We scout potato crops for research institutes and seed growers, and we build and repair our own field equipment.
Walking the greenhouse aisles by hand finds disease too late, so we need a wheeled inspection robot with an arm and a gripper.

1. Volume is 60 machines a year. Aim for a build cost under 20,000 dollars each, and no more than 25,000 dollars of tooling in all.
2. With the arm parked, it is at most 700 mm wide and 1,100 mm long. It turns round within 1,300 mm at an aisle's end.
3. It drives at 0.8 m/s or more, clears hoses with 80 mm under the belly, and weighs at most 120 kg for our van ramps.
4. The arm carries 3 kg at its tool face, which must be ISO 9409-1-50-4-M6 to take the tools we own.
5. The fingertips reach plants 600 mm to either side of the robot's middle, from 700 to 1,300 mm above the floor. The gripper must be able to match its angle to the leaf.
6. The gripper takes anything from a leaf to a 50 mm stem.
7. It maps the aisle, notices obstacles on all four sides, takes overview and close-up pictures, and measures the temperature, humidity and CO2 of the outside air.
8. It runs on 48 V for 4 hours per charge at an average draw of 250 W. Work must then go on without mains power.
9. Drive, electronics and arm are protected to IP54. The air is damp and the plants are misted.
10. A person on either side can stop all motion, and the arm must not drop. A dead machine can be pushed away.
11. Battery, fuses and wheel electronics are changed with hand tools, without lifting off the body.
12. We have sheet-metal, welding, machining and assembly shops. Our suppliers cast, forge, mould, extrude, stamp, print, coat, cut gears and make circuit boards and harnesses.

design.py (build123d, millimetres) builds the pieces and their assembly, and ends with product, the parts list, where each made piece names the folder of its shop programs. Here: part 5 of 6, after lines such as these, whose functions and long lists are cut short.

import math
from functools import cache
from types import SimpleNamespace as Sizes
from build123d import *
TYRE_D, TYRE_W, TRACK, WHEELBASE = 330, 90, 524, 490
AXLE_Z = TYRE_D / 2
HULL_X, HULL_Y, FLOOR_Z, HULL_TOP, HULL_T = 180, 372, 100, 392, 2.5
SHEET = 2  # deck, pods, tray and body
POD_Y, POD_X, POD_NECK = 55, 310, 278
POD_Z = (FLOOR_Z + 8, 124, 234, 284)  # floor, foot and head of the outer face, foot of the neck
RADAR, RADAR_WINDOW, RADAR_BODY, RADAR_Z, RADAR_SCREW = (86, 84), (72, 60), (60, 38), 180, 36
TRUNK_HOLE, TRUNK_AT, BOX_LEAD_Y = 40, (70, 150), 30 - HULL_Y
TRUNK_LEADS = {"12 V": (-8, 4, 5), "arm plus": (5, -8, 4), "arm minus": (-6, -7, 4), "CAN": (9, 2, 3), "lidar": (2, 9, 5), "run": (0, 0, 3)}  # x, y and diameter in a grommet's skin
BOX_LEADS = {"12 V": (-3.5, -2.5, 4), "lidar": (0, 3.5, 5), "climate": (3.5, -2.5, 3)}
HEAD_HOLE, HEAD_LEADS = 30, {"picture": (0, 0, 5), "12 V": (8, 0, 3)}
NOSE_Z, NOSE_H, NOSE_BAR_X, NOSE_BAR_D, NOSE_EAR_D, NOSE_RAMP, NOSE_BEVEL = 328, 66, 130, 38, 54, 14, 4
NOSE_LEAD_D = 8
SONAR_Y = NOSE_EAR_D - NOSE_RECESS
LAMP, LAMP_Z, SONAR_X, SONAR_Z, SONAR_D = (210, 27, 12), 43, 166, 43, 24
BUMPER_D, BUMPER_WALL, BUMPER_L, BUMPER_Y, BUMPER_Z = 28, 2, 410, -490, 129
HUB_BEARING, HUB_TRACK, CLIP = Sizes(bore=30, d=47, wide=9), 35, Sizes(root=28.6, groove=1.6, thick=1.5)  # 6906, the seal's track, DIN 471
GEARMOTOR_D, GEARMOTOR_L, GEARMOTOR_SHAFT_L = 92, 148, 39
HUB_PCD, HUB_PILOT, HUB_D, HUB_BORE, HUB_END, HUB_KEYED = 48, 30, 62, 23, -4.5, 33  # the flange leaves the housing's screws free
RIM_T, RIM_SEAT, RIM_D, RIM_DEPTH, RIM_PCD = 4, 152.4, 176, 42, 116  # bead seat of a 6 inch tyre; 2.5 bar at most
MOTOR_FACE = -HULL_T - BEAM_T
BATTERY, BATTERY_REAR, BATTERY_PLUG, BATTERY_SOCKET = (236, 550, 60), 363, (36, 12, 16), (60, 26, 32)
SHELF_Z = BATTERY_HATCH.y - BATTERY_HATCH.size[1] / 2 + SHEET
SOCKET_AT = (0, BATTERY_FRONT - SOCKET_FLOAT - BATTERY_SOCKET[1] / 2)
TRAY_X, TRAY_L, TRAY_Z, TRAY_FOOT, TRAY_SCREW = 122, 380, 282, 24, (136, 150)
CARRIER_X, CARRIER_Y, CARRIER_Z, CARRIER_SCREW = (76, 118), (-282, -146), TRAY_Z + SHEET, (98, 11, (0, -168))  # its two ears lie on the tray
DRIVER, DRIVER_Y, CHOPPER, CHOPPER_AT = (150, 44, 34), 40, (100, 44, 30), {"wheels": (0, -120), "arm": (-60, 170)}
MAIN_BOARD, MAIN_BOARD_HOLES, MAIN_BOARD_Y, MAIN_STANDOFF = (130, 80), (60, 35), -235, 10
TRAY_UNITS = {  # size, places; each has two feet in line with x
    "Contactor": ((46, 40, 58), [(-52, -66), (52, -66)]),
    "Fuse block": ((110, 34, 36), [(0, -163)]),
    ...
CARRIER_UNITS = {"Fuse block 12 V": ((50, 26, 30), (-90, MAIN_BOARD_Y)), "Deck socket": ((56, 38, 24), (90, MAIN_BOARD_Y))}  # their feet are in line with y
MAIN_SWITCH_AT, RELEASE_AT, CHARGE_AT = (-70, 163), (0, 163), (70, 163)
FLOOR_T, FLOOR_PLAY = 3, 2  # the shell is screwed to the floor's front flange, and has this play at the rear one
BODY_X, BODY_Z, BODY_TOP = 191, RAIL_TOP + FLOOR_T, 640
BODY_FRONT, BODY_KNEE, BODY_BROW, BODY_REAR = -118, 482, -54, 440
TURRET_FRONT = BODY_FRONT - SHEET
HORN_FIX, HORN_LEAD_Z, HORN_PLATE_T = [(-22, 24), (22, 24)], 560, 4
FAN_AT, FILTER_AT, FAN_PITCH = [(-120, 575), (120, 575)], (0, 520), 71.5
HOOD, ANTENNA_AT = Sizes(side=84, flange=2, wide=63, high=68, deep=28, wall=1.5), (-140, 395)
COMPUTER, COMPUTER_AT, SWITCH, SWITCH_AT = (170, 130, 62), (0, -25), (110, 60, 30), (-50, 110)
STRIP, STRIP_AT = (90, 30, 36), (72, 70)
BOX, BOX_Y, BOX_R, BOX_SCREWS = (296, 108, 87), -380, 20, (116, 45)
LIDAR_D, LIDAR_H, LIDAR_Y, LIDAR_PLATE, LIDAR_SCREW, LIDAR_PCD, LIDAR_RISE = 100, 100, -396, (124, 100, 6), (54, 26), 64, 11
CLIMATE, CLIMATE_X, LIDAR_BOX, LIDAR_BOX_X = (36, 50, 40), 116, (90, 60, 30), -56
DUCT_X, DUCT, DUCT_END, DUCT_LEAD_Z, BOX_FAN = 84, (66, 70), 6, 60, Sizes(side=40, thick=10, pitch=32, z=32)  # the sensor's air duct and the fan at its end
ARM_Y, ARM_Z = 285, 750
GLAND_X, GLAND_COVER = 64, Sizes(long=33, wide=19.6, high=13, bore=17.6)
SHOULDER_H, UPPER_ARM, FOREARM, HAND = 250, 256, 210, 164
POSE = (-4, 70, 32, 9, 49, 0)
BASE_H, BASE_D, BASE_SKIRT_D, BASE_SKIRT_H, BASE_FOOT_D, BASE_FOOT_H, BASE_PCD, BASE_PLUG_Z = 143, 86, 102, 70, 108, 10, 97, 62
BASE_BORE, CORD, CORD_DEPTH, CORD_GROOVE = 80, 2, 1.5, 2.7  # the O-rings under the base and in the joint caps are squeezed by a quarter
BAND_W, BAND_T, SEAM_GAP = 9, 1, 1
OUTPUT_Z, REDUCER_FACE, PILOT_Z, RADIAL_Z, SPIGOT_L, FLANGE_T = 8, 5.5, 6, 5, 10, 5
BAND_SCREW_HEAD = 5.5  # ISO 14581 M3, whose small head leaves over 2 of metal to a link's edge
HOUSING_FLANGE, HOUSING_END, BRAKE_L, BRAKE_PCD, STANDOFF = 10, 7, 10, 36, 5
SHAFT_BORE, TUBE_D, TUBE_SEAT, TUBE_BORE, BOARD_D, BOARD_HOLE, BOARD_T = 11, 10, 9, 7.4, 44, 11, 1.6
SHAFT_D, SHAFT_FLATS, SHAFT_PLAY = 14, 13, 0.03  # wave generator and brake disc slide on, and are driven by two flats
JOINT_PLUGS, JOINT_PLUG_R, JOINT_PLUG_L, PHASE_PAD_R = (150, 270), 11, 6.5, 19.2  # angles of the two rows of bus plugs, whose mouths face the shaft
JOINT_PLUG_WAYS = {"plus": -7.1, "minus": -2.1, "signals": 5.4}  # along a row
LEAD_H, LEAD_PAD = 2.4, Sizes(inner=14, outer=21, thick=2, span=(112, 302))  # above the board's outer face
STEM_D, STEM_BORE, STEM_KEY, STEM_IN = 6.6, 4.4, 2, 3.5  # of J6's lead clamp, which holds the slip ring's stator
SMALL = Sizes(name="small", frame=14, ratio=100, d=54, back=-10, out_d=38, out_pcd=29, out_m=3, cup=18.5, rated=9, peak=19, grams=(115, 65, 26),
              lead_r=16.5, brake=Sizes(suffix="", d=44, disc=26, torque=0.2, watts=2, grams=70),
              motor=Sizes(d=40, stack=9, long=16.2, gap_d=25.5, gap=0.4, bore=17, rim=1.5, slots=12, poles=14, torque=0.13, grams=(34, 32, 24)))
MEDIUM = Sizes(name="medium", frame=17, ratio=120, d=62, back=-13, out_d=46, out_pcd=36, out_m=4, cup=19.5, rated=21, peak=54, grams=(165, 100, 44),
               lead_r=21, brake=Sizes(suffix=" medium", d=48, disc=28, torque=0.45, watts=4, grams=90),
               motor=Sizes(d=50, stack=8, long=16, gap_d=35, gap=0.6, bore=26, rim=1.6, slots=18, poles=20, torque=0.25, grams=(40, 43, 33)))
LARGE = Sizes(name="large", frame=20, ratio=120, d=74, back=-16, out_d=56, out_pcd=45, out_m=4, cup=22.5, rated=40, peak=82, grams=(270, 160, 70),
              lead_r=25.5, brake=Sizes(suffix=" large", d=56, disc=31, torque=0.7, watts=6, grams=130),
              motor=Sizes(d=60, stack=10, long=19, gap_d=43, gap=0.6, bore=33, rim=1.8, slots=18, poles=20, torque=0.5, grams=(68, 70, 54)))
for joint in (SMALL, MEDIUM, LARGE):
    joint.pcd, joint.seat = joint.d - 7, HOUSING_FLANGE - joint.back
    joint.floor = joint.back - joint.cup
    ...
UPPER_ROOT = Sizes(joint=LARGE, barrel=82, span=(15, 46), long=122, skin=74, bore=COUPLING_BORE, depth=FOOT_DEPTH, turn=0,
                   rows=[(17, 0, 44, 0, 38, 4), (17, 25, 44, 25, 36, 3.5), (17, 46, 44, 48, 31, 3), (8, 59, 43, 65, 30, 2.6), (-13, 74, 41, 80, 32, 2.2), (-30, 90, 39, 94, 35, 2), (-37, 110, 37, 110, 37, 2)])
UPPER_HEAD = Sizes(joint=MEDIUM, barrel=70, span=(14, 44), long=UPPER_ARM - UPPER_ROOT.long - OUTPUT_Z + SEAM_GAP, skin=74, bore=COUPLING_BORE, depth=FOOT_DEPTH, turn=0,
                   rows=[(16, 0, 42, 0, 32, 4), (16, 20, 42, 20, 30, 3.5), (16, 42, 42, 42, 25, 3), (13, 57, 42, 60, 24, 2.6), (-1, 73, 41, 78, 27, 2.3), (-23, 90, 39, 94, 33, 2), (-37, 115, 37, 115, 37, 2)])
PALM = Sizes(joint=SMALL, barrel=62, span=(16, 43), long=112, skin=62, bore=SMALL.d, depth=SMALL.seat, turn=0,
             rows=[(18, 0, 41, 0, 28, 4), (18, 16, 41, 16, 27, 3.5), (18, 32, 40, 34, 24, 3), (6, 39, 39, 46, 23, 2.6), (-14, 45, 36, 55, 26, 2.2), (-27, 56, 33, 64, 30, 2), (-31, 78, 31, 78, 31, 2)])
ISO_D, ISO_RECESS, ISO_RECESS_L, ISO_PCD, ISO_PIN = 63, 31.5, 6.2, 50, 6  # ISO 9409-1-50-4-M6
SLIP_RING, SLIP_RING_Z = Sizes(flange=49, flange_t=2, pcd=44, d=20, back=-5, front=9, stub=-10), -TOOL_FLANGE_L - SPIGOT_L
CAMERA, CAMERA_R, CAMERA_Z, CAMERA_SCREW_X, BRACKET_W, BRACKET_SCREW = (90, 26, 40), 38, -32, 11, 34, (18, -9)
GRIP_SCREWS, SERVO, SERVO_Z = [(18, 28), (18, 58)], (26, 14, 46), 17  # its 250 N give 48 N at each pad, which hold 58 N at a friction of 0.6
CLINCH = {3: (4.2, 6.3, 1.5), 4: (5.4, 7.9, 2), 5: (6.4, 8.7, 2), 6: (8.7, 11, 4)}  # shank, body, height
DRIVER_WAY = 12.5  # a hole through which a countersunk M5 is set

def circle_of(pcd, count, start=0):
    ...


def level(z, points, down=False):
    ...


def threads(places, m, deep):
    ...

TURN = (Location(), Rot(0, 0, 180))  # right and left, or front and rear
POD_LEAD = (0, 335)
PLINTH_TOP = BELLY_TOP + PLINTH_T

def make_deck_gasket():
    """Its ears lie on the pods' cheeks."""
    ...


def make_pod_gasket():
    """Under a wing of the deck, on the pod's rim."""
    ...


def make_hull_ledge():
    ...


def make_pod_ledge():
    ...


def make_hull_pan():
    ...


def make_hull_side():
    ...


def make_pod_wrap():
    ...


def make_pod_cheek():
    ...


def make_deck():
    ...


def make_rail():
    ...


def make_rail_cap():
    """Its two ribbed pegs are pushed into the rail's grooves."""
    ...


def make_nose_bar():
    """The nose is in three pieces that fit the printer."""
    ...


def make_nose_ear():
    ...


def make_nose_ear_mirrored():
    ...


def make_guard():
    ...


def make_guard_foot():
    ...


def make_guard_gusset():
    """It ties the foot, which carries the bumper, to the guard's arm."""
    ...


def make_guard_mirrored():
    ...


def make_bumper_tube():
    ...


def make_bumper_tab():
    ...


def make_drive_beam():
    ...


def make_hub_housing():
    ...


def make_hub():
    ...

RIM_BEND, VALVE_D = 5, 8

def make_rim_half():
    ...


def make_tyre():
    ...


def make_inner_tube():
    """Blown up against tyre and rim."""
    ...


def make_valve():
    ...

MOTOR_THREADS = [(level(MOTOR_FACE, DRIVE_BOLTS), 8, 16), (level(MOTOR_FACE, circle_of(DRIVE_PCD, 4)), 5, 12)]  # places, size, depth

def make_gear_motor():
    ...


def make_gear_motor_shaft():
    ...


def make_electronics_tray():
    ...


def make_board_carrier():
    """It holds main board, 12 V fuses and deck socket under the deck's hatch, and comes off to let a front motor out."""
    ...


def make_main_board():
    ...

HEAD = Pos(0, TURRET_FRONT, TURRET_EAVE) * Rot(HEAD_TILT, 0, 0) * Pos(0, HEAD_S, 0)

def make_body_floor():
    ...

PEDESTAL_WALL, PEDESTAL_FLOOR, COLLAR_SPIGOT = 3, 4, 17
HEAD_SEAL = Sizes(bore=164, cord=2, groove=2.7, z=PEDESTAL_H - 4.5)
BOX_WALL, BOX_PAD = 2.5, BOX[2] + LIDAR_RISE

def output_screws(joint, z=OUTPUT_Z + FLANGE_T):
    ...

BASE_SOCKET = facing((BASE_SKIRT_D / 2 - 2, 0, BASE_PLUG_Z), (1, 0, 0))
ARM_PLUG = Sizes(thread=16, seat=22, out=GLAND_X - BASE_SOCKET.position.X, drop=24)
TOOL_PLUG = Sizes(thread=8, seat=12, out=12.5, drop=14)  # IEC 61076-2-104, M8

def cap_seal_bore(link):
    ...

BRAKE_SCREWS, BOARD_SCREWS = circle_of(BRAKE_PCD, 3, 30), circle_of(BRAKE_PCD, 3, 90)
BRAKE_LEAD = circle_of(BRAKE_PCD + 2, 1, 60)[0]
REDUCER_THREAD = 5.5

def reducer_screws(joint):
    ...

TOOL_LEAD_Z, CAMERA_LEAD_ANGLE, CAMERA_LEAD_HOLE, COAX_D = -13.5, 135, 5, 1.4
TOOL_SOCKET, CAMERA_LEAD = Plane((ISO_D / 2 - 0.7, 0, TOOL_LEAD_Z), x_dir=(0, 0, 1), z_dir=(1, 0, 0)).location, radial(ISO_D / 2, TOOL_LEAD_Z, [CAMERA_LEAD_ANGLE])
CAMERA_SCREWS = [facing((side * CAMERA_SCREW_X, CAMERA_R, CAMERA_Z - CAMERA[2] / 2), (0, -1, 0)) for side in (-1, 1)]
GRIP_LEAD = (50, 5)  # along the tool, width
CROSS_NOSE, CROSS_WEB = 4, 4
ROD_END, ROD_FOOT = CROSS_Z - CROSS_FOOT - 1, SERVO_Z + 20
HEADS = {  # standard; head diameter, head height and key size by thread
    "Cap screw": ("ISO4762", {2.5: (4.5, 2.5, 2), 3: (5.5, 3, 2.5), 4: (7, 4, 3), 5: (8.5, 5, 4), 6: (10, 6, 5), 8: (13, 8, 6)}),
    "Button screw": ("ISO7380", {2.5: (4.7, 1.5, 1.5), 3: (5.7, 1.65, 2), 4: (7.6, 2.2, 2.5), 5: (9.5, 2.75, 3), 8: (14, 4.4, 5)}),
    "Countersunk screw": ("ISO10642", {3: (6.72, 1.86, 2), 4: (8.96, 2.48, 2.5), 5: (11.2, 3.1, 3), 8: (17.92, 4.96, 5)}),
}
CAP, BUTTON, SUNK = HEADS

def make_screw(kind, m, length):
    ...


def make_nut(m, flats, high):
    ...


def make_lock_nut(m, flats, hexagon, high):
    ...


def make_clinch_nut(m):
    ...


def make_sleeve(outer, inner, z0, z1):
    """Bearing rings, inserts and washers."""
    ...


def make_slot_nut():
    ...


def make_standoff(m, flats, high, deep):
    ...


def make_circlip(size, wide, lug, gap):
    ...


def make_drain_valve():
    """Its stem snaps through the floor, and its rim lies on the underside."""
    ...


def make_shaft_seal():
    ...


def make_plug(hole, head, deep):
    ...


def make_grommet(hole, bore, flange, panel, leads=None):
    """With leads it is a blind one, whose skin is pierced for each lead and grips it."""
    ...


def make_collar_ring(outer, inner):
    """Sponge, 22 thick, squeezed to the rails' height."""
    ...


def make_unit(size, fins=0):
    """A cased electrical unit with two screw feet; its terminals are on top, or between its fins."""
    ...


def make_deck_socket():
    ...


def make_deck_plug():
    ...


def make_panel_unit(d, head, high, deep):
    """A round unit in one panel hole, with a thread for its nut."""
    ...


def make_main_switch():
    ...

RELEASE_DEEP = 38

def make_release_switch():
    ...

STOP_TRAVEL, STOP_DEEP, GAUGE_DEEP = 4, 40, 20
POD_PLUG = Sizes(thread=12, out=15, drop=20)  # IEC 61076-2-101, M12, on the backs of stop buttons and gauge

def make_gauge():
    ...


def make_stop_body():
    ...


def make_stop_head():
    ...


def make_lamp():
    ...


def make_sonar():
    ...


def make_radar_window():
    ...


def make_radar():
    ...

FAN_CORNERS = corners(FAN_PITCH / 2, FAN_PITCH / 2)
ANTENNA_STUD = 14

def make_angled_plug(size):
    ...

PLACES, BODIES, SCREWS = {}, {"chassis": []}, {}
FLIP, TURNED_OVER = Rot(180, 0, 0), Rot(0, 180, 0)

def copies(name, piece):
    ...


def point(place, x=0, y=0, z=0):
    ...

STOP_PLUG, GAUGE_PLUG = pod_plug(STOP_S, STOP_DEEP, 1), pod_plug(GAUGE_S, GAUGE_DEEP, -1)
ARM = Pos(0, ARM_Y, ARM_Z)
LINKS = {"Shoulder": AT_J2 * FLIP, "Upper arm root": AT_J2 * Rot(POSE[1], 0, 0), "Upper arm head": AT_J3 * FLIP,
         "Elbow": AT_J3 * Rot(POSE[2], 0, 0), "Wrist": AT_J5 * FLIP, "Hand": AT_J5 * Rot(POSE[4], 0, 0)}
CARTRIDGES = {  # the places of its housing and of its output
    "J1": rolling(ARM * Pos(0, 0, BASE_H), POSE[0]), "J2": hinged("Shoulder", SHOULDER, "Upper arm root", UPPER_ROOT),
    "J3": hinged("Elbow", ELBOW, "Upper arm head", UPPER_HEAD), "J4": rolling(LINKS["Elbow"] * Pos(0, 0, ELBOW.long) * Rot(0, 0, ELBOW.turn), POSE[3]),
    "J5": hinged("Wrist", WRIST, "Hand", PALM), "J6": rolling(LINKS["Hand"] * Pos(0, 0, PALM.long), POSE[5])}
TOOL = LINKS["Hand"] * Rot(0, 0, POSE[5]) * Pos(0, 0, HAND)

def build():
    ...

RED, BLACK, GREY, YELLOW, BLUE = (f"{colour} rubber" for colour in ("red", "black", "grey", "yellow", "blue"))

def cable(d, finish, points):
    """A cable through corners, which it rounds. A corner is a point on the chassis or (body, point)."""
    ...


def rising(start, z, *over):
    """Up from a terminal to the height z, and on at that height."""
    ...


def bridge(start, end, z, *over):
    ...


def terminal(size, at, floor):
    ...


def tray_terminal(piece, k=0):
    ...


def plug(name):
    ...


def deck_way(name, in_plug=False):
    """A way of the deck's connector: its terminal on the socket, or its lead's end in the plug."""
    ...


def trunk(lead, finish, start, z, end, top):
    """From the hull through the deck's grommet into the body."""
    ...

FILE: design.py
def hull_cables():
    fuse, relay, first, second = tray_terminal("Fuse block"), tray_terminal("Safety relay"), tray_terminal("Contactor"), tray_terminal("Contactor", 1)
    to_24, to_12 = tray_terminal("Converter 24 V"), tray_terminal("Converter 12 V")
    fuse_12, precharge = terminal(*CARRIER_UNITS["Fuse block 12 V"], CARRIER_Z), tray_terminal("Precharge relay")
    resistors = [tray_terminal("Precharge resistor", k) for k in (0, 1)]  # wheels, arm
    release = lambda x, z: (RELEASE_AT[0] + x, HULL_Y - RELEASE_DEEP, RELEASE_AT[1] + z)
    plus, minus = [(x, SOCKET_AT[1] - BATTERY_SOCKET[1] / 2, SHELF_Z + BATTERY_SOCKET[2] / 2) for x in (-15, 15)]
    lane, drop, bay, ahead = TRAY_X + 24, TRAY_X + 12, plus[1] - 22, HULL_Y - 62
    switch, socket = [(MAIN_SWITCH_AT[0], HULL_Y - 40, MAIN_SWITCH_AT[1] + z) for z in (-4, 4)], (CHARGE_AT[0], HULL_Y - 28, CHARGE_AT[1])
    at_rear = lambda x, end: [(x, ahead, end[2]), (end[0], ahead, end[2]), end]
    cables = [
        cable(6, RED, [plus, (plus[0], bay, plus[2]), (-lane, bay, plus[2]), (-lane, ahead, plus[2]), *at_rear(-lane, switch[0])]),
        cable(6, RED, rising(fuse(-46, 8), 378, (-64, 20), (-drop, ahead)) + at_rear(-drop, switch[1])),
        cable(6, BLACK, rising(fuse(46, 8), 345, (lane, fuse(46, 8)[1]), (lane, bay)) + [(lane, bay, minus[2]), (minus[0], bay, minus[2]), minus]),
        cable(5, BLACK, rising(fuse(36, 8), 362, (100, 20), (100, 220), (drop, ahead)) + at_rear(drop, socket)),
        cable(6, RED, bridge(fuse(-46, -8), first(-14, 10), 364)), cable(4, RED, bridge(fuse(-34, -8), first(-4, -10), 357)),
        cable(6, RED, bridge(first(14, 10), second(-14, 10), 364)), cable(4, RED, bridge(first(14, -10), second(-14, -10), 357)),
        cable(4, BLACK, bridge(fuse(-20, 8), to_24(-22, -29), 370, (-78, 24))), cable(4, BLACK, bridge(fuse(12, 8), to_12(22, -29), 370, (78, 24))),
        cable(3, BLACK, bridge(to_24(22, -29), relay(-40, 14), 364)),
        # Coils and mirror contacts; the second contactor's coil waits for the precharge relay
        cable(4, YELLOW, bridge(relay(-30, -14), first(6, 0), 367)), cable(4, YELLOW, bridge(relay(14, -14), precharge(8, 6), 367)), cable(4, YELLOW, bridge(precharge(8, -10), second(-6, 0), 356)),
        *[cable(3, RED, bridge(start, end, 352)) for start, end in ((first(6, 14), precharge(-20, -10)), (precharge(-20, 6), resistors[0](16)), (resistors[0](-16), second(6, 15)),
                                                                  (first(6, -14), precharge(-8, -10)), (precharge(20, 6), resistors[1](-16)), (resistors[1](16), second(18, 4)))],
        cable(3, RED, bridge(fuse(-8, -8), relay(-14, -14), 372)),
        *[cable(d, finish, rising(start, z, (x, 222), (x, ahead)) + at_rear(x, end)) for d, finish, start, z, x, end in (
            (3, RED, fuse(-8, 8), 375, drop - 8, release(-5, -5)), (4, YELLOW, relay(0, 14), 368, drop + 6, release(0, 5)), (3, RED, resistors[1](-16, 6), 356, lane, release(5, -5)))],
        cable(3, GREY, bridge(relay(0, -14), plug("stop state"), 376)),
        cable(5, BLACK, bridge(to_12(-22, -29), fuse_12(0, 19), 384, (8, 60), (8, -70))), cable(4, BLACK, bridge(fuse_12(0, 7), plug("supply"), 332)),
        cable(5, BLACK, bridge(fuse_12(0, -5), deck_way("12 V"), 338)), cable(4, BLACK, bridge(fuse_12(0, -17), deck_way("box 12 V"), 332)),
        cable(4, RED, bridge(second(14, 0), deck_way("arm plus"), 354)), cable(4, BLACK, bridge(fuse(0, 8), deck_way("arm minus"), 346)),
        cable(3, YELLOW, bridge(relay(30, -14), deck_way("run"), 374)),
        cable(3, GREY, bridge(plug("computer"), deck_way("CAN"), 322)), cable(3, GREY, bridge(plug("climate"), deck_way("climate"), 319)),
    ]
    for end, name in ((-1, "front"), (1, "rear")):
        driver = terminal(DRIVER, (0, end * DRIVER_Y), PLINTH_TOP)
        # Down beside the tray, and in under the battery in a bight that lets the belly plate down to the ground
        down = lambda start, z, x, y, to: rising(start, z, (x, end * y)) + [(x, end * y, 182), (to[0], end * y, 182), (*to[:2], 182), to]
        cables += [cable(5, RED, down(second(14, 10 * end), 362, drop, 112, driver(30, 16 * end))),
                   cable(5, BLACK, down(fuse(24 + 6 * end, -8), 378, drop, 124, driver(16, 16 * end))),
                   cable(3, GREY, down(plug(f"{name} driver"), 368, -drop, 112, driver(-24, 16 * end))),
                   cable(4, YELLOW, down(relay(-24, 7 + 7 * end), 372, -drop, 124, driver(-38, 16 * end)))]
        if end < 0:
            chopper = terminal(CHOPPER, CHOPPER_AT["wheels"], PLINTH_TOP)
            cables += [cable(4, finish, bridge(driver(x, -16), chopper(x, 16), 158)) for x, finish in ((-8, RED), (2, BLACK))]
        lead_z = NOSE_Z + LAMP_Z
        cables.append(cable(3, BLACK, rising(plug(f"{name} lamp"), lead_z, (0, end * (HULL_Y - 60)), (0, end * (HULL_Y + NOSE_BAR_D - LAMP[2])))))
        for side, hand in ((1, "left"), (-1, "right")):
            box = lambda x, y, z: (side * (HULL_X + MOTOR_FACE - 90 + x), end * (WHEELBASE / 2 - GEARMOTOR_D / 2 - 19 - y), AXLE_Z + z)
            for d, finish, x in ((6, BLACK, 7), (4, GREY, -7)):
                cables.append(cable(d, finish, rising(driver(side * (55 + x), -16 * end), AXLE_Z + 36) + [box(x, 50, 36), box(x, 22, 0), box(x, 0, 0)]))
            over = [(side * (SONAR_X - 16), -120)] if end > 0 else []
            cables.append(cable(3, GREY, rising(plug(f"{name} {hand} sonar"), NOSE_Z + SONAR_Z, *over, (side * SONAR_X, end * (HULL_Y - 60)), (side * SONAR_X, end * (HULL_Y + SONAR_Y - 18)))))
    for turn, side, hand in zip(TURN, (1, -1), ("left", "right")):
        window = lambda y, z, out=14: [(side * (HULL_X - 24), y, POD_LEAD[1] + z), (side * (HULL_X + out), y, POD_LEAD[1] + z)]

        def looped(place, y, z):
            """Into the pod and down in a loop that lets the deck rise 300, and up to a plug."""
            bend = point(turn * place, POD_PLUG.drop + 16, 0, POD_PLUG.out)
            return window(y, z, 9) + [(side * (HULL_X + 9), y, POD_Z[1] + 12), (bend.X, bend.Y, POD_Z[1] + 12), bend, point(turn * place, POD_PLUG.drop, 0, POD_PLUG.out)]

        cables.append(cable(4, YELLOW, rising(relay(side * 42, 0), 367, (side * 110, 0)) + looped(STOP_PLUG, side * 6, 0)))
        if side > 0:  # the gauge's supply and its reset button
            cables.append(cable(4, GREY, rising(relay(42, 14), 374, (110, 0)) + looped(GAUGE_PLUG, 0, 6)))
        cables.append(cable(4, GREY, rising(plug(f"{hand} radar"), 326, (side * lane, -100), (side * 128, -8)) + window(-7, -9)[1:] + [(side * (HULL_X + 16), -14, RADAR_Z), (side * (POD_X - 22), -14, RADAR_Z)]))
    return cables


def body_cables():
    strip, computer, switch = terminal(STRIP, STRIP_AT, BODY_Z), terminal(COMPUTER, COMPUTER_AT, BODY_Z), terminal(SWITCH, SWITCH_AT, BODY_Z)
    interface, climate = terminal(LIDAR_BOX, (LIDAR_BOX_X, BOX_Y), BODY_Z), terminal(CLIMATE, (CLIMATE_X, BOX_Y), BODY_Z)
    chopper = terminal(CHOPPER, CHOPPER_AT["arm"], BODY_Z)
    from_plug = lambda lead, finish, z, end, top: trunk(lead, finish, rising(deck_way(lead, True), z), z, end, top)
    rim, high = COMPUTER[1] / 2 - 6, BODY_Z + COMPUTER[2] + 22
    in_box = {lead: (x, BOX_LEAD_Y + y) for lead, (x, y, _) in BOX_LEADS.items()}
    from_box = lambda lead, start, z, *over: rising(start, BODY_Z + DUCT_LEAD_Z, *over, in_box[lead]) + [(*in_box[lead], z)]
    fan = (DUCT_X - DUCT_END - BOX_FAN.thick, BOX_Y - 19, BODY_Z + 41)
    to_arm = [(15, ARM_Y, 520), (15, ARM_Y, BODY_TOP + 15), (GLAND_X, ARM_Y, ARM_Z - 35), (GLAND_X, ARM_Y, ARM_Z + BASE_PLUG_Z - ARM_PLUG.drop)]
    cables = [
        from_plug("12 V", BLACK, 374, strip(-38, 8), 474), from_plug("arm plus", RED, 377, strip(14, 8), 468), from_plug("arm minus", BLACK, 381, strip(2, 8), 468),
        from_plug("CAN", GREY, 385, computer(70, rim), high), from_plug("run", YELLOW, 385, strip(26, 8), 480),
        cable(5, BLACK, bridge(switch(-30, 15), (*ANTENNA_AT, BODY_TOP - ANTENNA_STUD), 510, (ANTENNA_AT[0] + 45, ANTENNA_AT[1]))),
        *[cable(4, finish, bridge(strip(x, 0), chopper(x + 26, -16), 486)) for x, finish in ((14, RED), (2, BLACK))],
        cable(5, BLACK, bridge(strip(-38, -8), computer(14, rim), high)), cable(4, BLACK, bridge(strip(-26, 0), switch(44, 0), 470)),
        cable(4, GREY, bridge(strip(26, -8), computer(55, rim), high)), cable(5, GREY, bridge(computer(-40, rim), switch(-10, -15), high)),
        cable(6.5, BLACK, rising(strip(38, 0), 520) + to_arm),
        cable(2.8, BLUE, rising(computer(40, rim), 520, ((strip(38)[0] + 15) / 2, (STRIP_AT[1] + ARM_Y) / 2)) + to_arm),  # it runs on inside the sleeve of the arm's lead
        cable(5, GREY, [switch(10, 0), (*switch(10, 0)[:2], 540), point(HEAD, z=-70), point(HEAD, z=PEDESTAL_FLOOR)]),
        cable(3, BLACK, bridge(strip(-14, 0), (20, 30, 540), 500)[:-1] + [point(HEAD, *HEAD_LEADS["12 V"][:2], z) for z in (-70, PEDESTAL_FLOOR)]),
        cable(3, BLACK, rising(computer(0, rim), HORN_LEAD_Z, (0, TURRET_FRONT - HORN_PLATE_T))),
        cable(5, BLACK, rising(interface(0, 0), BODY_Z + 50, (0, LIDAR_Y)) + [(0, LIDAR_Y, BODY_Z + BOX_PAD + LIDAR_PLATE[2])]),
        cable(4, BLACK, from_box("12 V", interface(-14, 18), 358) + rising(deck_way("box 12 V", True), 358)[::-1]),
        trunk("lidar", GREY, from_box("lidar", interface(14, 18), 372) + [(86, -230, 372)], 372, switch(30, 15), 464),
        cable(3, GREY, from_box("climate", climate(0, 0), 350, (DUCT_X - 30, BOX_Y)) + rising(deck_way("climate", True), 350)[::-1]),
        cable(3, BLACK, rising(interface(36, -19), fan[2]) + [fan]),
    ]
    for k, (x, z) in enumerate(FAN_AT):
        cables.append(cable(3, BLACK, bridge(strip(-8 + 28 * k, 0), (x, BODY_REAR - 14, z - 40), 484, (x * 0.8, 180))))
    return cables


ARM_LEADS = {"plus": (1.8, RED, -2.6), "minus": (1.8, BLACK, -0.7), "signals": (1.6, GREY, 1.1), "camera": (COAX_D, BLUE, 2.7)}  # diameter, finish, place in the row
NECK_R, NECK_LANE = {"J2": 26, "J3": 21, "J5": 19}, -8.5  # where the leads come from a link's neck onto the board, beside its clamp
ARM_RUNS = {  # through the link beyond a joint, with a bight that lets the next cartridge be plugged outside its link
    "J1": [("Shoulder", "shoulder", [(0, 0, 80), (0, 22, 78), (-22, 18, 68), (-24, -17, 62), (-30, -14, 46)])],
    "J2": [("Upper arm root", "upper arm", [(35, 0, 0), (35, 0, 50), (0, 0, 100), (0, 20, 108), (0, 20, 124), (0, -20, 126), (0, -20, 142)]), ("Upper arm head", "upper arm", [(0, 0, 100), (33, 0, 52), (33, 0, 0)])],
    "J3": [("Elbow", "elbow", [(-32, 0, 40), (-24, 14, 42), (-10, 13, 48), (-8, -14, 52), (-22, -10, 58), (-16, 12, 62)])],
    "J4": [("Wrist", "wrist", [(0, 0, 62), (-2, 14, 60), (-16, 9, 54), (-16, -9, 50), (-26, 0, 38)])],
    "J5": [("Hand", "hand", [(34, 0, 0), (34, -17, 0), (34, -11, -16), (34, 12, -16), (34, 17, 9), (34, 0, 19), (34, 0, 31), (14, 0, 45)])],
}


def arm_cables():
    """Four PTFE leads twist in the joints' hollow shafts and in a bight in each link, between the clamps of two boards.
    Their contacts pass a cable tube; those of the signals are then clicked into their plug."""
    joints = dict(zip(CARTRIDGES, (LARGE, LARGE, MEDIUM, SMALL, SMALL, SMALL)))
    carriers = dict(zip(CARTRIDGES, zip(("chassis", "shoulder", "elbow", "elbow", "wrist", "hand"), ("shoulder", "upper arm", "upper arm", "wrist", "hand", "tool"))))
    (near, far), cables = JOINT_PLUGS, []
    tool = lambda *points: [("tool", point(TOOL, *p)) for p in points]

    def behind_board(name, angle, r, across, high):
        return carriers[name][0], point(CARTRIDGES[name][0] * Rot(0, 0, angle), r, across, joints[name].board_z - BOARD_T - high)

    for lead, (d, finish, side) in ARM_LEADS.items():
        shaft = lambda name: [behind_board(name, far, 0, side, -12), (carriers[name][1], point(CARTRIDGES[name][1], 0, side, OUTPUT_Z - 4))]
        run = lambda name: [(body, point(LINKS[piece], x, y + (-side if piece in ("Shoulder", "Upper arm root", "Wrist", "Hand") else side), z)) for piece, body, points in ARM_RUNS[name] for x, y, z in points]
        base = [point(ARM, x, side, z) for x, z in ((BASE_SOCKET.position.X - 9, BASE_PLUG_Z), (24, BASE_PLUG_Z), (24, 16), (0, 16))]
        in_stem = 0.9 if lead == "camera" else -0.9
        stub = [("hand", point(CARTRIDGES["J6"][0], in_stem, 0, HAND - PALM.long + SLIP_RING_Z + SLIP_RING.stub + STEM_IN + 0.5))]
        if lead == "camera":
            entry = lambda name: [behind_board(name, far, 0, side, 5.2), *shaft(name)]
            neck = lambda name: [behind_board(name, near, -NECK_R[name], NECK_LANE - side, 5.2)]
            ways = [base + entry("J1") + run("J1") + neck("J2") + entry("J2") + run("J2") + entry("J3")[::-1] + neck("J3") + run("J3") + entry("J4") + run("J4") + neck("J5") + entry("J5") + run("J5")
                    + [behind_board("J6", far, 0, in_stem, 7)] + stub]
        else:
            across, deep = JOINT_PLUG_WAYS[lead], 2 if lead == "signals" else JOINT_PLUG_L
            socket = lambda name, angle: [behind_board(name, angle, JOINT_PLUG_R + r, across, LEAD_H) for r in (0, deep)]
            neck_plug = lambda name: [behind_board(name, near, -NECK_R[name], NECK_LANE - side, 5.2), behind_board(name, near, 2, across / 5, LEAD_H), *socket(name, near)]
            end_plug = lambda name: [behind_board(name, near, 2, across / 5, LEAD_H), *socket(name, near)]
            shaft_plug = lambda name: [*socket(name, far)[::-1], behind_board(name, far, -0.5, side / 2, LEAD_H), *shaft(name)]
            ways = [base + end_plug("J1"), shaft_plug("J1") + run("J1") + neck_plug("J2"), shaft_plug("J2") + run("J2") + shaft_plug("J3")[::-1], neck_plug("J3")[::-1] + run("J3") + end_plug("J4"),
                    shaft_plug("J4") + run("J4") + neck_plug("J5"), shaft_plug("J5") + run("J5") + end_plug("J6")]
            ways += [[*socket("J6", far)[::-1], behind_board("J6", far, -0.6, in_stem, LEAD_H + 0.4)] + stub] * (lead == "signals")
        cables += [cable(d, finish, points) for points in ways]

    ring_end, plug_x, (out_x, out_y) = SLIP_RING_Z + SLIP_RING.front, TOOL_SOCKET.position.X + TOOL_PLUG.out, circle_of(ISO_D + 14, 1, CAMERA_LEAD_ANGLE)[0]
    cables += [cable(2, BLACK, tool((3, 0, ring_end), (3, 0, TOOL_LEAD_Z), point(TOOL_SOCKET, z=-9))),
               cable(3, BLACK, tool((plug_x, 0, TOOL_LEAD_Z + TOOL_PLUG.drop), (plug_x, 0, 12), (54, 0, 27), (43, 0, GRIP_LEAD[0]), (SERVO[0] / 2, 0, GRIP_LEAD[0]))),
               cable(COAX_D, BLUE, tool((0, 0, ring_end), (0, 0, TOOL_LEAD_Z), (out_x, out_y, TOOL_LEAD_Z), (out_x, out_y, CAMERA_Z - 18), (out_x, CAMERA_R, CAMERA_Z - 18)))]
    for name, joint in joints.items():
        motor = [(joint.lead_r, 0, joint.floor + 1), (joint.lead_r, 0, joint.end - 2.5), (PHASE_PAD_R, 0, joint.board_z + 2.5), (PHASE_PAD_R, 0, joint.board_z)]
        for d, finish, points in ((2.4, RED, motor), (1.6, YELLOW, [(*BRAKE_LEAD, joint.end - BRAKE_L), (*BRAKE_LEAD, joint.board_z)])):
            cables.append(cable(d, finish, [(carriers[name][0], point(CARTRIDGES[name][0], *p)) for p in points]))
    return cables


def build_cables():
    return hull_cables() + body_cables() + arm_cables()


def made(material, finish, tapped_holes=None, folder=None):
    return {"material": material, "finish": finish} | ({"threads": tapped_holes} if tapped_holes else {}) | ({"folder": folder} if folder else {})


def bought(name, material=None, finish=None, grams=None, tapped_holes=None, **more):
    entry = {"bought": name, "material": material, "finish": finish, "grams": grams, "threads": tapped_holes}
    return {key: value for key, value in entry.items() if value} | more


def thread(male, d, pitch, z0, z1):
    return [{"male": male, "d": d, "pitch": pitch, "from": [0, 0, z0], "to": [0, 0, z1]}]


def socket_threads(size):
    return thread(True, size.thread, 1, 0, -9) + thread(True, size.thread, 1, 3, 8.5)

def list_pieces():
    steel, sheet, bar, cast, profile = "mild steel S235", "aluminium 5052-H32", "aluminium 6061-T6", "aluminium A356", "aluminium 6063-T6"
    blue, white, black, bright, grey = "#123a80 paint", "#e8e8ea paint", "#1b1b1d paint", "aluminium", "#34353a paint"
    pieces = {
        "Hull pan": made(steel, blue), "Hull side": made(steel, blue), "Pod wrap": made(steel, blue), "Pod cheek": made(steel, blue), "Hull ledge": made(steel, blue), "Pod ledge": made(steel, blue),
        "Deck": made(sheet, white), "Deck hatch": made(sheet, white), "Belly plate": made(steel, blue), "Battery door": made(steel, blue),
        **{f"{name} gasket": made("foam", "black rubber") for name in ("Deck", "Pod", "Hatch", "Belly", "Battery", "Door", "Floor", "Flange")}, "Rail": made(profile, bright),
        "Nose bar": made("PETG", blue), "Nose ear": made("PETG", blue), "Nose ear mirrored": made("PETG", blue),
        "Guard": made(steel, black), "Guard mirrored": made(steel, black), "Guard foot": made(steel, black), "Guard gusset": made(steel, black),
        "Bumper tube": made(steel, grey), "Bumper tab": made(steel, grey),
        "Drive beam": made(bar, bright), "Hub housing": made(bar, bright), "Hub": made("steel C45", "zinc steel"), "Rim half": made(sheet, "#c4c6c8 paint"),
        "Electronics tray": made(sheet, bright), "Battery shelf": made(sheet, bright), "Main board": made("FR4", "green plastic"),
        "Board carrier": made(sheet, bright), "Battery stop": made(bar, bright), "Plinth": made(bar, bright),
        "Body floor": made(sheet, bright), "Body wrap": made(sheet, white), "Side frame": made(sheet, white), "Door": made(sheet, white),
        "Turret": made(sheet, white), "Turret cheek": made(sheet, white), "Horn plate": made(sheet, black),
        "Frame foot": made(bar, bright), "Frame head": made(bar, bright), "Frame post": made(profile, bright), "Riser": made(bar, black), "Arm plate": made(bar, bright),
        "Gland cover": made("PA12", black), "Pedestal": made("PETG", white), "Collar": made("PA12", grey),
        "Box plate": made(sheet, black), "Black box": made("PA12", black), "Lidar plate": made(bar, bright),
        "Arm base": made(bar, white), **{link: made(cast, white) for link in LINKS},
        "Roll flange large": made(bar, white), "Roll flange small": made(bar, white), "Coupling": made(bar, white), "Joint board": made("FR4", "green plastic"), "Tube bush": made("acetal (POM)", "white plastic"),
        "Tool body": made(bar, white), "Tool flange": made(bar, bright), "Camera bracket": made("PA12", black),
        **{name: made(bar, "#2c2d31 anodised") for name in ("Gripper adapter", "Gripper half")},
        **{name: made(bar, "#1b1b1d anodised") for name in ("Gripper link", "Finger", "Crosshead")}, "Gripper crank": made("aluminium 7075-T6", "#1b1b1d anodised"),
        "Finger pad": made("rubber NBR", "black rubber"), "Lead pad": made("rubber NBR", "black rubber"), "Lead clamp": made("PA12", "white plastic"), "Slip ring anchor": made("PA12", "white plastic"),
    }
    for joint in (SMALL, MEDIUM, LARGE):
        size, motor, brake = joint.name, joint.motor, joint.brake
        reducer = f"strain wave reducer, slim hollow unit {joint.frame} with crossed roller bearing and seal, {joint.ratio} to 1, {joint.d} across"  # its maker taps the ring to order; no stock unit fits the barrels
        frameless = f"frameless torque motor {motor.d} x {motor.stack}, bore {motor.bore}, {motor.torque} N m, 48 V"
        holding = f"slim spring-applied brake {brake.torque} N m, 48 V {brake.watts} W, bore {SHAFT_D} with two flats, {brake.d} x {BRAKE_L}"
        pieces |= {
            f"Motor housing {size}": made(bar, bright), f"Bearing plate {size}": made(bar, bright), f"Rotor shaft {size}": made("alloy steel 42CrMo4", "steel"), f"Cable tube {size}": made(bar, bright), f"Cap {size}": made("PA12", grey),
            f"Reducer housing {size}": bought(reducer, "alloy steel", "grey steel", joint.grams[0], threads(reducer_screws(joint), 3, REDUCER_THREAD)),
            f"Reducer output {size}": bought(reducer, "bearing steel", "bright steel", joint.grams[1], threads(output_screws(joint, OUTPUT_Z), joint.out_m, 6.5)),
            f"Wave generator {size}": bought(reducer, "alloy steel", "bright steel", joint.grams[2]),
            f"Stator {size}": bought(frameless, "laminated silicon steel", "steel", motor.grams[0]),
            f"Windings {size}": bought(frameless, "copper, potted", "copper", motor.grams[1]),
            f"Magnet rotor {size}": bought(frameless, "steel ring with neodymium magnets", "nickel", motor.grams[2]),
            "Brake" + brake.suffix: bought(holding, steel, "zinc steel", brake.grams, threads(level(-BRAKE_L, BOARD_SCREWS, down=True), 2.5, 7.5)),
            "Brake disc" + brake.suffix: bought(holding, "steel hub, lined disc", "black linings", 8),
        }
    for name, entry in pieces.items():
        if "bought" not in entry:
            entry.setdefault("folder", name.lower().replace(" ", "_"))
    gear_motor = "brushless planetary gear motor 48 V 250 W, 40 to 1, 30 N m, with splined shaft, spring brake and encoder"
    tyre, stop = "pneumatic tyre 13 x 4.00-6 for a 6 inch rim, turf tread, with inner tube", "emergency stop button 22 mm, twist release, 2 NC, with M12 socket"
    dome, lidar, camera = "dome camera module with pan and tilt stepper motors, 12 V 8 W", "16-beam lidar 12 V 11 W", "stereo depth camera, GMSL2 with power over its coaxial lead, 12 V 2 W"
    servo, plastic = "micro linear servo actuator 12 V 6 W, 250 N, 8 mm/s, self-locking lead screw, CAN", "black plastic"
    radar = "24 GHz obstacle radar 12 V 1.5 W, CAN, IP67, with a seal in its flange"
    slip_ring = "capsule slip ring 20 with flange and keyed stator, four ways of 2 A and a 50 ohm coaxial one"
    drawer_socket = "blind-mate drawer socket with contacts that float 1 mm, 2 poles, 60 V 100 A"
    m12 = lambda deep: thread(True, POD_PLUG.thread, 1, -deep - 3, -deep - 8.5)
    plated = ("Cap screw M4x8", "Button screw M4x10", "Cap screw M6x10", "Button screw M8x25")
    return pieces | {
        **{name: bought(f"{HEADS[kind][0]} M{m}x{length}", finish="zinc steel" if name in plated else None) for name, (kind, m, length) in SCREWS.items()},
        **{f"Clinch nut M{m}": bought(f"CLINCH M{m}") for m in CLINCH},
        **{f"Band screw M3x{long}": bought(f"hexalobular countersunk screw M3 x {long}, head {BAND_SCREW_HEAD}, class 8.8", "alloy steel", "zinc steel", 0.5, thread(True, 3, 0.5, -1.3, 0.4 - long)) for long in (8, 10)},
        **{f"Dowel {size}": bought(f"ISO2338 {size}") for size in ("3x14", "3x24", "4x12", "6x12")},
        **{f"Bearing 6802 {side} ring": bought("BEARING 6802") for side in ("inner", "outer")},
        **{f"Bearing 6906 {side} ring": bought("deep groove ball bearing 6906 2RS, 30 x 47 x 9", "bearing steel", "bright steel", grams) for side, grams in (("inner", 17), ("outer", 32))},
        **{f"Band {d}": bought(f"flat silicone sealing band {d} x {BAND_W} x {BAND_T}", "silicone", "black rubber") for d in (62, 70, 74, 82, 86)},
        "Lock nut M8": bought("ISO7040 M8"), "Washer M5": bought("ISO7089 M5"), "Washer M8": bought("ISO7089 M8"),
        "Insert M4": bought("INSERT M4x8"), "Insert M5": bought("INSERT M5x8"),
        "Tapping screw": bought("TAPPING 2.9x9.5"), "Long tapping screw": bought("TAPPING 2.9x19"), "Cable gland": bought("GLAND M12", finish=plastic),
        "Slot nut": bought("T-slot nut for profile, slot 6, M5, steel", "mild steel", "zinc steel", 6.4, thread(False, 5, 0.8, 0.9, -5)),
        "Joint board post": bought("brass hexagon spacer M2.5, 5 long, with a 6 mm stud", "brass", "brass", 1, thread(True, 2.5, 0.45, 0, -6) + thread(False, 2.5, 0.45, 5, 0.8)),
        "Board post": bought("brass hexagon spacer M3, 10 long, with a 6 mm stud", "brass", "brass", 2, thread(True, 3, 0.5, 0, -6) + thread(False, 3, 0.5, 10, 4)),
        "Circlip": bought("shaft circlip DIN 471 30 x 1.5, groove 28.6 x 1.6", "spring steel", "blackened spring steel", 3.3, flexible=True),
        "Shaft seal": bought("rotary shaft seal 35 x 47 x 7, type A, nbr", "rubber", "black rubber", 12),
        "Bearing shim": bought("bearing shim 21 x 23.8, picked from 0.3 to 0.7 thick", "spring steel", "bright steel", 0.4),
        "Circlip 14": bought("shaft circlip DIN 471 14 x 1, groove 13.4 x 1.1", "spring steel", "blackened spring steel", 0.6, flexible=True),
        "Snap ring": bought("flat snap ring for a 9 mm shaft, 0.4 thick, groove 8.5 x 0.5", "stainless steel", "bright steel", 0.07, flexible=True),
        **{f"Cap seal {link.joint.name}": bought(f"ORING {cap_seal_bore(link)}x{CORD}") for link in (UPPER_ROOT, UPPER_HEAD, PALM)}, "Base seal": bought(f"ORING {BASE_BORE}x{CORD}"),
        "Riser seal": bought("self-adhesive expanded PTFE joint sealing tape 5 x 2, 570 long", "PTFE", "white plastic", 4),
        "Bonded seal": bought("bonded sealing washer M8, 8.7 x 14 x 1", "mild steel", "zinc steel", 0.6),
        "Tube plug": bought("ribbed rubber tube plug 28 x 2", "rubber", "black rubber", 4), "Rail cap": bought("rubber end cap for slot profile 60 x 16", "rubber", "black rubber", 4),
        "Hub plug": bought("ribbed rubber hole plug 23", "rubber", "black rubber", 2), "Drain valve": bought("silicone umbrella drain valve 22 for a 4 mm hole, without preload", "silicone", "black rubber", 0.5),
        "Grommet 40": bought("rubber grommet, blind, for a 40 mm hole, 40 x 32, 2 mm panel", "rubber", "black rubber", 7),
        "Pod grommet": bought("rubber grommet for a 40 mm hole, 40 x 32, 2.5 mm panel", "rubber", "black rubber", 7),
        "Grommet 20": bought("rubber grommet, blind, for a 20 mm hole, 20 x 15, 2 mm panel", "rubber", "black rubber", 2),
        "Box grommet": bought("rubber grommet, blind, for a 20 mm hole, 20 x 15, 3 mm panel", "rubber", "black rubber", 2),
        "Grommet 8": bought("rubber grommet for an 8 mm hole, 8 x 4.5, 2.5 mm panel", "rubber", "black rubber", 0.7),
        "Head grommet": bought("rubber grommet, blind, for a 30 mm hole, 30 x 24, 2 mm panel", "rubber", "black rubber", 4), "Head seal": bought(f"ORING {HEAD_SEAL.bore}x{HEAD_SEAL.cord}"),
        "Cable bush": bought("rubber cable bush for a 19 mm hole, bore 11", "rubber", "black rubber", 1.3), "Lead sleeve": bought("silicone sleeve 4.2 x 2.6, 7 long", "silicone", "white rubber", 0.1),
        "Trunk collar": bought("EPDM sponge ring 72 x 48 x 22", "foam", "black rubber", 5), "Box collar": bought("EPDM sponge ring 44 x 26 x 22", "foam", "black rubber", 3),
        "Rim plug": bought("ribbed rubber hole plug 8", "rubber", "black rubber", 0.4),
        "Floor plug": bought("ribbed rubber hole plug 12.5", "rubber", "black rubber", 1),
        "Panel nut M22": bought("fixing ring M22 x 1.5", "PA6", plastic, 4, thread(False, 22, 1.5, 0, 6)),
        "Panel nut M40": bought("fixing ring M40 x 1.5", "PA6", plastic, 6, thread(False, 40, 1.5, 0, 6)),
        "Tyre": bought(tyre, "rubber", "#2c2c2c rubber", 2000), "Inner tube": bought(tyre, "rubber", "black rubber", 300),
        "Valve": bought("rubber valve stem of the inner tube, with cap, for an 8 mm hole", "rubber", "black rubber"),
        "Gear motor": bought(gear_motor, "aluminium and steel", black, 2900, [hole for tapping in MOTOR_THREADS for hole in threads(*tapping)]), "Gear motor shaft": bought(gear_motor, "alloy steel", "steel", 210),
        "Motor encoder ring": bought("magnetic encoder ring 28, bore 13, 16 bit", "steel, bonded ferrite", "blackened steel", 8),
        "Output encoder ring": bought("absolute magnetic encoder ring 18.5, bore 9, 18 bit", "steel, bonded ferrite", "blackened steel", 2),
        "Encoder reader": bought("magnetic encoder read head 3.3 V, SPI", "epoxy", plastic, 0.1),
        "Battery": bought("lithium iron phosphate drawer battery pack 48 V 20 Ah, 15 cells, with management board, 80 A fuse, thermistor, blind-mate plug and four locating bushes", "steel case", "#2a4f8f paint", 10500),
        "Battery socket": bought(drawer_socket, "PBT", plastic, 60), "Battery contacts": bought(drawer_socket, "brass", "nickel", 10),
        "Buffer": bought("self-adhesive rubber buffer 20 x 12, 60 Shore A", "rubber", "black rubber", 4),
        "Battery pin": bought("locating pin 12 x 24 with cone end, tapped M5", "stainless steel", "bright steel", 16, threads([FLIP], 5, 12)),
        "Brake chopper": bought("braking chopper, clamps at 57 V, with its 3.3 ohm resistor and 2200 uF; 1 kW for a second, 25 W steady", "aluminium", bright, 200),
        "Wheel driver": bought("double brushless motor driver 48 V, 2 x 20 A, CAN, with two safe-torque-off inputs, a potential-free brake contact and plug-in terminals", "aluminium", black, 380),
        "Contactor": bought("two-pole DC contactor 48 V 80 A with mirror contact, coil 24 V 2 W", "PBT", plastic, 200),
        "Precharge relay": bought("force-guided timer relay 24 V 1.5 W, 60 V 6 A: 2 NO and 1 NC at once, 1 NO after 0.3 s", "PA6", "grey plastic", 110),
        "Precharge resistor": bought("aluminium-clad wirewound resistor 10 ohm 50 W", "aluminium", bright, 32),
        "Fuse block 12 V": bought("blade fuse block 32 V: 10 A, 2 x 3 A, with minus bar", "PA6", "red plastic", 45),
        "Deck socket": bought("socket with terminals, 20 ways, 63 V, four of them 20 A, keyed", "PA6", "grey plastic", 60),
        "Deck plug": bought("latching plug, 20 ways, 63 V, four of them 20 A, keyed", "PA6", "grey plastic", 35),
        "Pod plug": bought("angled plug M12 A, 4 pins, 63 V, 4 A", "TPU", plastic, 10, thread(False, POD_PLUG.thread, 1, 3, 8.5)),
        "Brake release switch": bought("key switch 22 mm, IP65, 60 V 3 A: latching left 2 NO, sprung right 2 NO, 1 NC in the middle", "PA6", plastic, 70, thread(True, 22, 1.5, 0, -14)),
        "Antenna": bought("dual-band Wi-Fi dome antenna, 2 x 2 MIMO, 4 dBi, IP67, with sealed M22 stud and twin coaxial lead", "ABS", "white plastic", 110, thread(True, 22, 1.5, 0, -ANTENNA_STUD)),
        "Rain hood": bought("rain hood with insect mesh and sealing lip for an 80 mm vent, IP54", "ABS", "#dcdcdc plastic", 25),
        "Fuse block": bought("fuse and distribution block 58 V: 60 A, 16 A, 10 A, 2 x 5 A, 2 x 2 A, with minus bar", "PA6", "red plastic", 150),
        "Safety relay": bought("two-channel safety relay 24 V 2 W with manual reset", "PA6", "yellow plastic", 210),
        "Converter 24 V": bought("DC-DC converter 48 V to 24 V, 60 W", "aluminium", bright, 230), "Converter 12 V": bought("DC-DC converter 48 V to 12 V, 150 W", "aluminium", bright, 260),
        "Main switch": bought("battery isolator switch 48 V 100 A, 22 mm", "PA6", "red plastic", 70, thread(True, 22, 1.5, 0, -14)),
        "Charging socket": bought("charging socket 2 poles 58 V 10 A with cap, 22 mm", "PA6", plastic, 35, thread(True, 22, 1.5, 0, -14)),
        "Battery gauge": bought("round battery gauge with reset button and M12 socket, 48 V 0.5 W", "steel bezel", "chrome", 45, thread(True, 40, 1.5, 0, -14) + m12(GAUGE_DEEP)),
        "Stop button": bought(stop, "PA6", "#e8a020 plastic", 42, thread(True, 22, 1.5, 0, -14) + m12(STOP_DEEP)), "Stop button head": bought(stop, "PA6", "#d02a14 plastic", 9),
        "Lamp": bought("LED light bar 12 V 5 W", "PC", "#c8c8c8 plastic", 70), "Sonar": bought("ultrasonic range sensor 12 V 0.3 W", "ABS", plastic, 14),
        "Side radar": bought(radar, "PC", "#8f9bb0 plastic", 72), "Side radar window": bought(radar, "PC", plastic, 8),
        "Computer": bought("passively cooled industrial computer 12 V 45 W, with two CAN ports, a GMSL2 camera port and a 10 W amplifier", "aluminium", black, 1500), "Network switch": bought("Ethernet switch with wireless link and two antenna sockets, 12 V 6 W", "steel case", grey, 260),
        "Terminal strip": bought("fused terminal strip, 16 ways, 63 V 24 A", "PA6", "grey plastic", 90),
        "Fan": bought("axial fan 80 x 80 x 25, 12 V 2 W, tapped corners", "PBT", plastic, 74, threads(level(0, FAN_CORNERS, down=True), 4, 25)),
        "Sensor fan": bought("splash-proof fan 40 x 40 x 10, 12 V 0.7 W, 11 m3/h, IP54", "PBT", plastic, 17),
        "Air filter": bought("fan filter cassette 80 with washable foam", "ABS", plastic, 30, threads(level(0, FAN_CORNERS, down=True), 4, 10)),
        "Door handle": bought("flush pull handle 118 x 52", "ABS", "#85868a plastic", 35),
        "Loudspeaker": bought("horn loudspeaker 8 ohm 10 W", "ABS", "#dcd8e6 plastic", 210, threads(level(0, HORN_FIX, down=True), 4, 7)),
        "Dome": bought("smoked polycarbonate dome 130 with flange", "PC", "#6d6c78 plastic", 75),
        "Dome camera base": bought(dome, "ABS", plastic, 260), "Dome camera yoke": bought(dome, "ABS", plastic, 150), "Dome camera block": bought(dome, "ABS", grey, 190),
        "Lidar": bought(lidar, "aluminium", bright, 900, threads(level(0, circle_of(LIDAR_PCD, 3, 90), down=True), 4, 8)), "Lidar window": bought(lidar, "PC", "#0c0c10 plastic", 90),
        "Lidar interface": bought("lidar interface box 12 V 1 W, IP54", "aluminium", grey, 130), "Climate sensor": bought("temperature, humidity and CO2 sensor 12 V 0.5 W, IP54", "ABS", "white plastic", 50),
        "Arm socket": bought("M16 hybrid panel socket 63 V: two contacts of 20 A, six for signals and a coaxial one", "brass", "nickel", 22, socket_threads(ARM_PLUG)),
        "Tool socket": bought("circular connector M8 A, 4 pins, panel, 30 V, 3 A", "brass", "nickel", 5, socket_threads(TOOL_PLUG)),
        "Arm plug": bought("M16 hybrid angled plug 63 V 20 A", "TPU", plastic, 24, thread(False, ARM_PLUG.thread, 1, 3, 8.5)),
        "Tool plug": bought("angled plug M8 A, 4 pins, 30 V, 3 A", "TPU", plastic, 4, thread(False, TOOL_PLUG.thread, 1, 3, 8.5)),
        "Slip ring": bought(slip_ring, "PBT", plastic, 11), "Slip ring stator": bought(slip_ring, "PBT", plastic, 3),
        "Camera lead bush": bought("slit silicone cable bush 5.2 x 1.4, 8 long", "silicone", "black rubber", 0.2),
        "Wrist camera": bought(camera, "aluminium", white, 95, threads(CAMERA_SCREWS, 3, 6)), "Wrist camera glass": bought(camera, "glass", "#101014 plastic", 6),
        "Gripper servo": bought(servo, "aluminium", black, 55), "Gripper servo rod": bought(servo, "stainless steel", "steel", 5, [{"male": True, "d": 3, "pitch": 0.5, "from": [0, ROD_END, 0], "to": [0, ROD_END + CROSS_WEB, 0]}]),
    }


def pose(*angles):
    return {name: angle - drawn for name, angle, drawn in zip(CARTRIDGES, angles, POSE)}


if __name__ == "__main__":
    order = build()
    assembly = Compound(children=[
        *copies("Hull pan", make_hull_pan()),  # Hull pan
        *copies("Clinch nut M5", make_clinch_nut(5)),  # Clinch nut M5
        *copies("Clinch nut M4", make_clinch_nut(4)),  # Clinch nut M4
        *copies("Hull side", make_hull_side()),  # Hull side
        *copies("Clinch nut M6", make_clinch_nut(6)),  # Clinch nut M6
        *copies("Pod wrap", make_pod_wrap()),  # Pod wrap
        *copies("Pod cheek", make_pod_cheek()),  # Pod cheek
        *copies("Pod ledge", make_pod_ledge()),  # Pod ledge
        *copies("Hull ledge", make_hull_ledge()),  # Hull ledge
        *copies("Grommet 8", make_grommet(NOSE_LEAD_D, 4.5, 13, HULL_T)),  # Grommet 8
        *copies("Nose bar", make_nose_bar()),  # Nose bar
        *copies("Insert M5", make_sleeve(6, 5, -8, 0)),  # Insert M5
        *copies("Lamp", make_lamp()),  # Lamp
        *copies("Nose ear", make_nose_ear()),  # Nose ear
        *copies("Sonar", make_sonar()),  # Sonar
        *copies("Nose ear mirrored", make_nose_ear_mirrored()),  # Nose ear mirrored
        *copies("Button screw M5x10", make_screw(BUTTON, 5, 10)),  # Button screw M5x10
        *copies("Bumper tube", make_bumper_tube()),  # Bumper tube
        *copies("Guard", make_guard()),  # Guard
        *copies("Guard foot", make_guard_foot()),  # Guard foot
        *copies("Guard gusset", make_guard_gusset()),  # Guard gusset
        *copies("Button screw M8x20", make_screw(BUTTON, 8, 20)),  # Button screw M8x20
        *copies("Lock nut M8", make_lock_nut(8, 13, 6.8, 9.2)),  # Lock nut M8
        *copies("Guard mirrored", make_guard_mirrored()),  # Guard mirrored
        *copies("Bumper tab", make_bumper_tab()),  # Bumper tab
        *copies("Tube plug", make_plug(BUMPER_D - 2 * BUMPER_WALL, BUMPER_D, 14)),  # Tube plug
        *copies("Button screw M8x25", make_screw(BUTTON, 8, 25)),  # Button screw M8x25
        *copies("Drive beam", make_drive_beam()),  # Drive beam
        *copies("Gear motor", make_gear_motor()),  # Gear motor
        *copies("Gear motor shaft", make_gear_motor_shaft()),  # Gear motor shaft
        *copies("Cap screw M8x20", make_screw(CAP, 8, 20)),  # Cap screw M8x20
        *copies("Countersunk screw M5x16", make_screw(SUNK, 5, 16)),  # Countersunk screw M5x16
        *copies("Hub housing", make_hub_housing()),  # Hub housing
        *copies("Hub", make_hub()),  # Hub
        *copies("Bearing 6906 outer ring", make_sleeve(HUB_BEARING.d, 36.1, 0, HUB_BEARING.wide)),  # Bearing 6906 outer ring
        *copies("Bearing 6906 inner ring", make_sleeve(36, HUB_BEARING.bore, 0, HUB_BEARING.wide)),  # Bearing 6906 inner ring
        *copies("Shaft seal", make_shaft_seal()),  # Shaft seal
        *copies("Circlip", make_circlip(CLIP, 3.5, 5, 4.2)),  # Circlip
        *copies("Hub plug", make_plug(HUB_BORE, HUB_BORE + 5, 8)),  # Hub plug
        *copies("Cap screw M8x30", make_screw(CAP, 8, 30)),  # Cap screw M8x30
        *copies("Rim half", make_rim_half()),  # Rim half
        *copies("Tyre", make_tyre()),  # Tyre
        *copies("Inner tube", make_inner_tube()),  # Inner tube
        *copies("Valve", make_valve()),  # Valve
        *copies("Rim plug", make_plug(VALVE_D, 11, RIM_T)),  # Rim plug
        *copies("Floor plug", make_plug(DRIVER_WAY, DRIVER_WAY + 5, FLOOR_T)),  # Floor plug
        *copies("Cap screw M4x12", make_screw(CAP, 4, 12)),  # Cap screw M4x12
        *copies("Washer M8", make_sleeve(16, 8.4, 0, 1.6)),  # Washer M8
        *copies("Drain valve", make_drain_valve()),  # Drain valve
        *copies("Pod grommet", make_grommet(TRUNK_HOLE, 32, 48, HULL_T)),  # Pod grommet
        *copies("Wheel driver", make_unit(DRIVER, 10)),  # Wheel driver
        *copies("Brake chopper", make_unit(CHOPPER, 7)),  # Brake chopper
        *copies("Button screw M4x8", make_screw(BUTTON, 4, 8)),  # Button screw M4x8
        *copies("Main switch", make_main_switch()),  # Main switch
        *copies("Panel nut M22", make_nut(22, 26, 6)),  # Panel nut M22
        *copies("Charging socket", make_panel_unit(22, 32, 12, 28)),  # Charging socket
        *copies("Brake release switch", make_release_switch()),  # Brake release switch
        *copies("Electronics tray", make_electronics_tray()),  # Electronics tray
        *copies("Clinch nut M3", make_clinch_nut(3)),  # Clinch nut M3
        *copies("Contactor", make_unit(TRAY_UNITS["Contactor"][0])),  # Contactor
        *copies("Fuse block", make_unit(TRAY_UNITS["Fuse block"][0])),  # Fuse block
        *copies("Precharge relay", make_unit(TRAY_UNITS["Precharge relay"][0])),  # Precharge relay
        *copies("Precharge resistor", make_unit(TRAY_UNITS["Precharge resistor"][0])),  # Precharge resistor
        *copies("Board carrier", make_board_carrier()),  # Board carrier
        *copies("Button screw M4x6", make_screw(BUTTON, 4, 6)),  # Button screw M4x6
        *copies("Fuse block 12 V", make_unit(CARRIER_UNITS["Fuse block 12 V"][0])),  # Fuse block 12 V
        *copies("Deck socket", make_deck_socket()),  # Deck socket
        *copies("Deck plug", make_deck_plug()),  # Deck plug
        *copies("Pod plug", make_angled_plug(POD_PLUG)),  # Pod plug
        *copies("Safety relay", make_unit(TRAY_UNITS["Safety relay"][0])),  # Safety relay
        *copies("Converter 24 V", make_unit(TRAY_UNITS["Converter 24 V"][0], 5)),  # Converter 24 V
        *copies("Converter 12 V", make_unit(TRAY_UNITS["Converter 12 V"][0], 5)),  # Converter 12 V
        *copies("Board post", make_standoff(3, 5.5, MAIN_STANDOFF, 6)),  # Board post
        *copies("Main board", make_main_board()),  # Main board
        *copies("Button screw M3x6", make_screw(BUTTON, 3, 6)),  # Button screw M3x6
        *copies("Side radar", make_radar()),  # Side radar
        *copies("Side radar window", make_radar_window()),  # Side radar window
        *copies("Deck", make_deck()),  # Deck
        *copies("Battery gauge", make_gauge()),  # Battery gauge
        *copies("Panel nut M40", make_nut(40, 44, 6)),  # Panel nut M40
        *copies("Grommet 40", make_grommet(TRUNK_HOLE, 32, 48, SHEET, TRUNK_LEADS)),  # Grommet 40
        *copies("Grommet 20", make_grommet(20, 15, 26, SHEET, BOX_LEADS)),  # Grommet 20
        *copies("Stop button", make_stop_body()),  # Stop button
        *copies("Stop button head", make_stop_head()),  # Stop button head
        *copies("Deck gasket", make_deck_gasket()),  # Deck gasket
        *copies("Pod gasket", make_pod_gasket()),  # Pod gasket
        *copies("Washer M5", make_sleeve(10, 5.3, 0, 1)),  # Washer M5
        *copies("Trunk collar", make_collar_ring(72, 48)),  # Trunk collar
        *copies("Box collar", make_collar_ring(44, 26)),  # Box collar
        *copies("Rail", make_rail()),  # Rail
        *copies("Rail cap", make_rail_cap()),  # Rail cap
        *copies("Countersunk screw M5x25", make_screw(SUNK, 5, 25)),  # Countersunk screw M5x25
        *copies("Slot nut", make_slot_nut()),  # Slot nut
        *copies("Body floor", make_body_floor()),  # Body floor
        *copies("Cap screw M5x10", make_screw(CAP, 5, 10)),  # Cap screw M5x10
        *copies("Computer", make_unit(COMPUTER, 14)),  # Computer
        *copies("Button screw M4x10", make_screw(BUTTON, 4, 10)),  # Button screw M4x10
        *copies("Network switch", make_unit(SWITCH)),  # Network switch
        *copies("Terminal strip", make_unit(STRIP)),  # Terminal strip
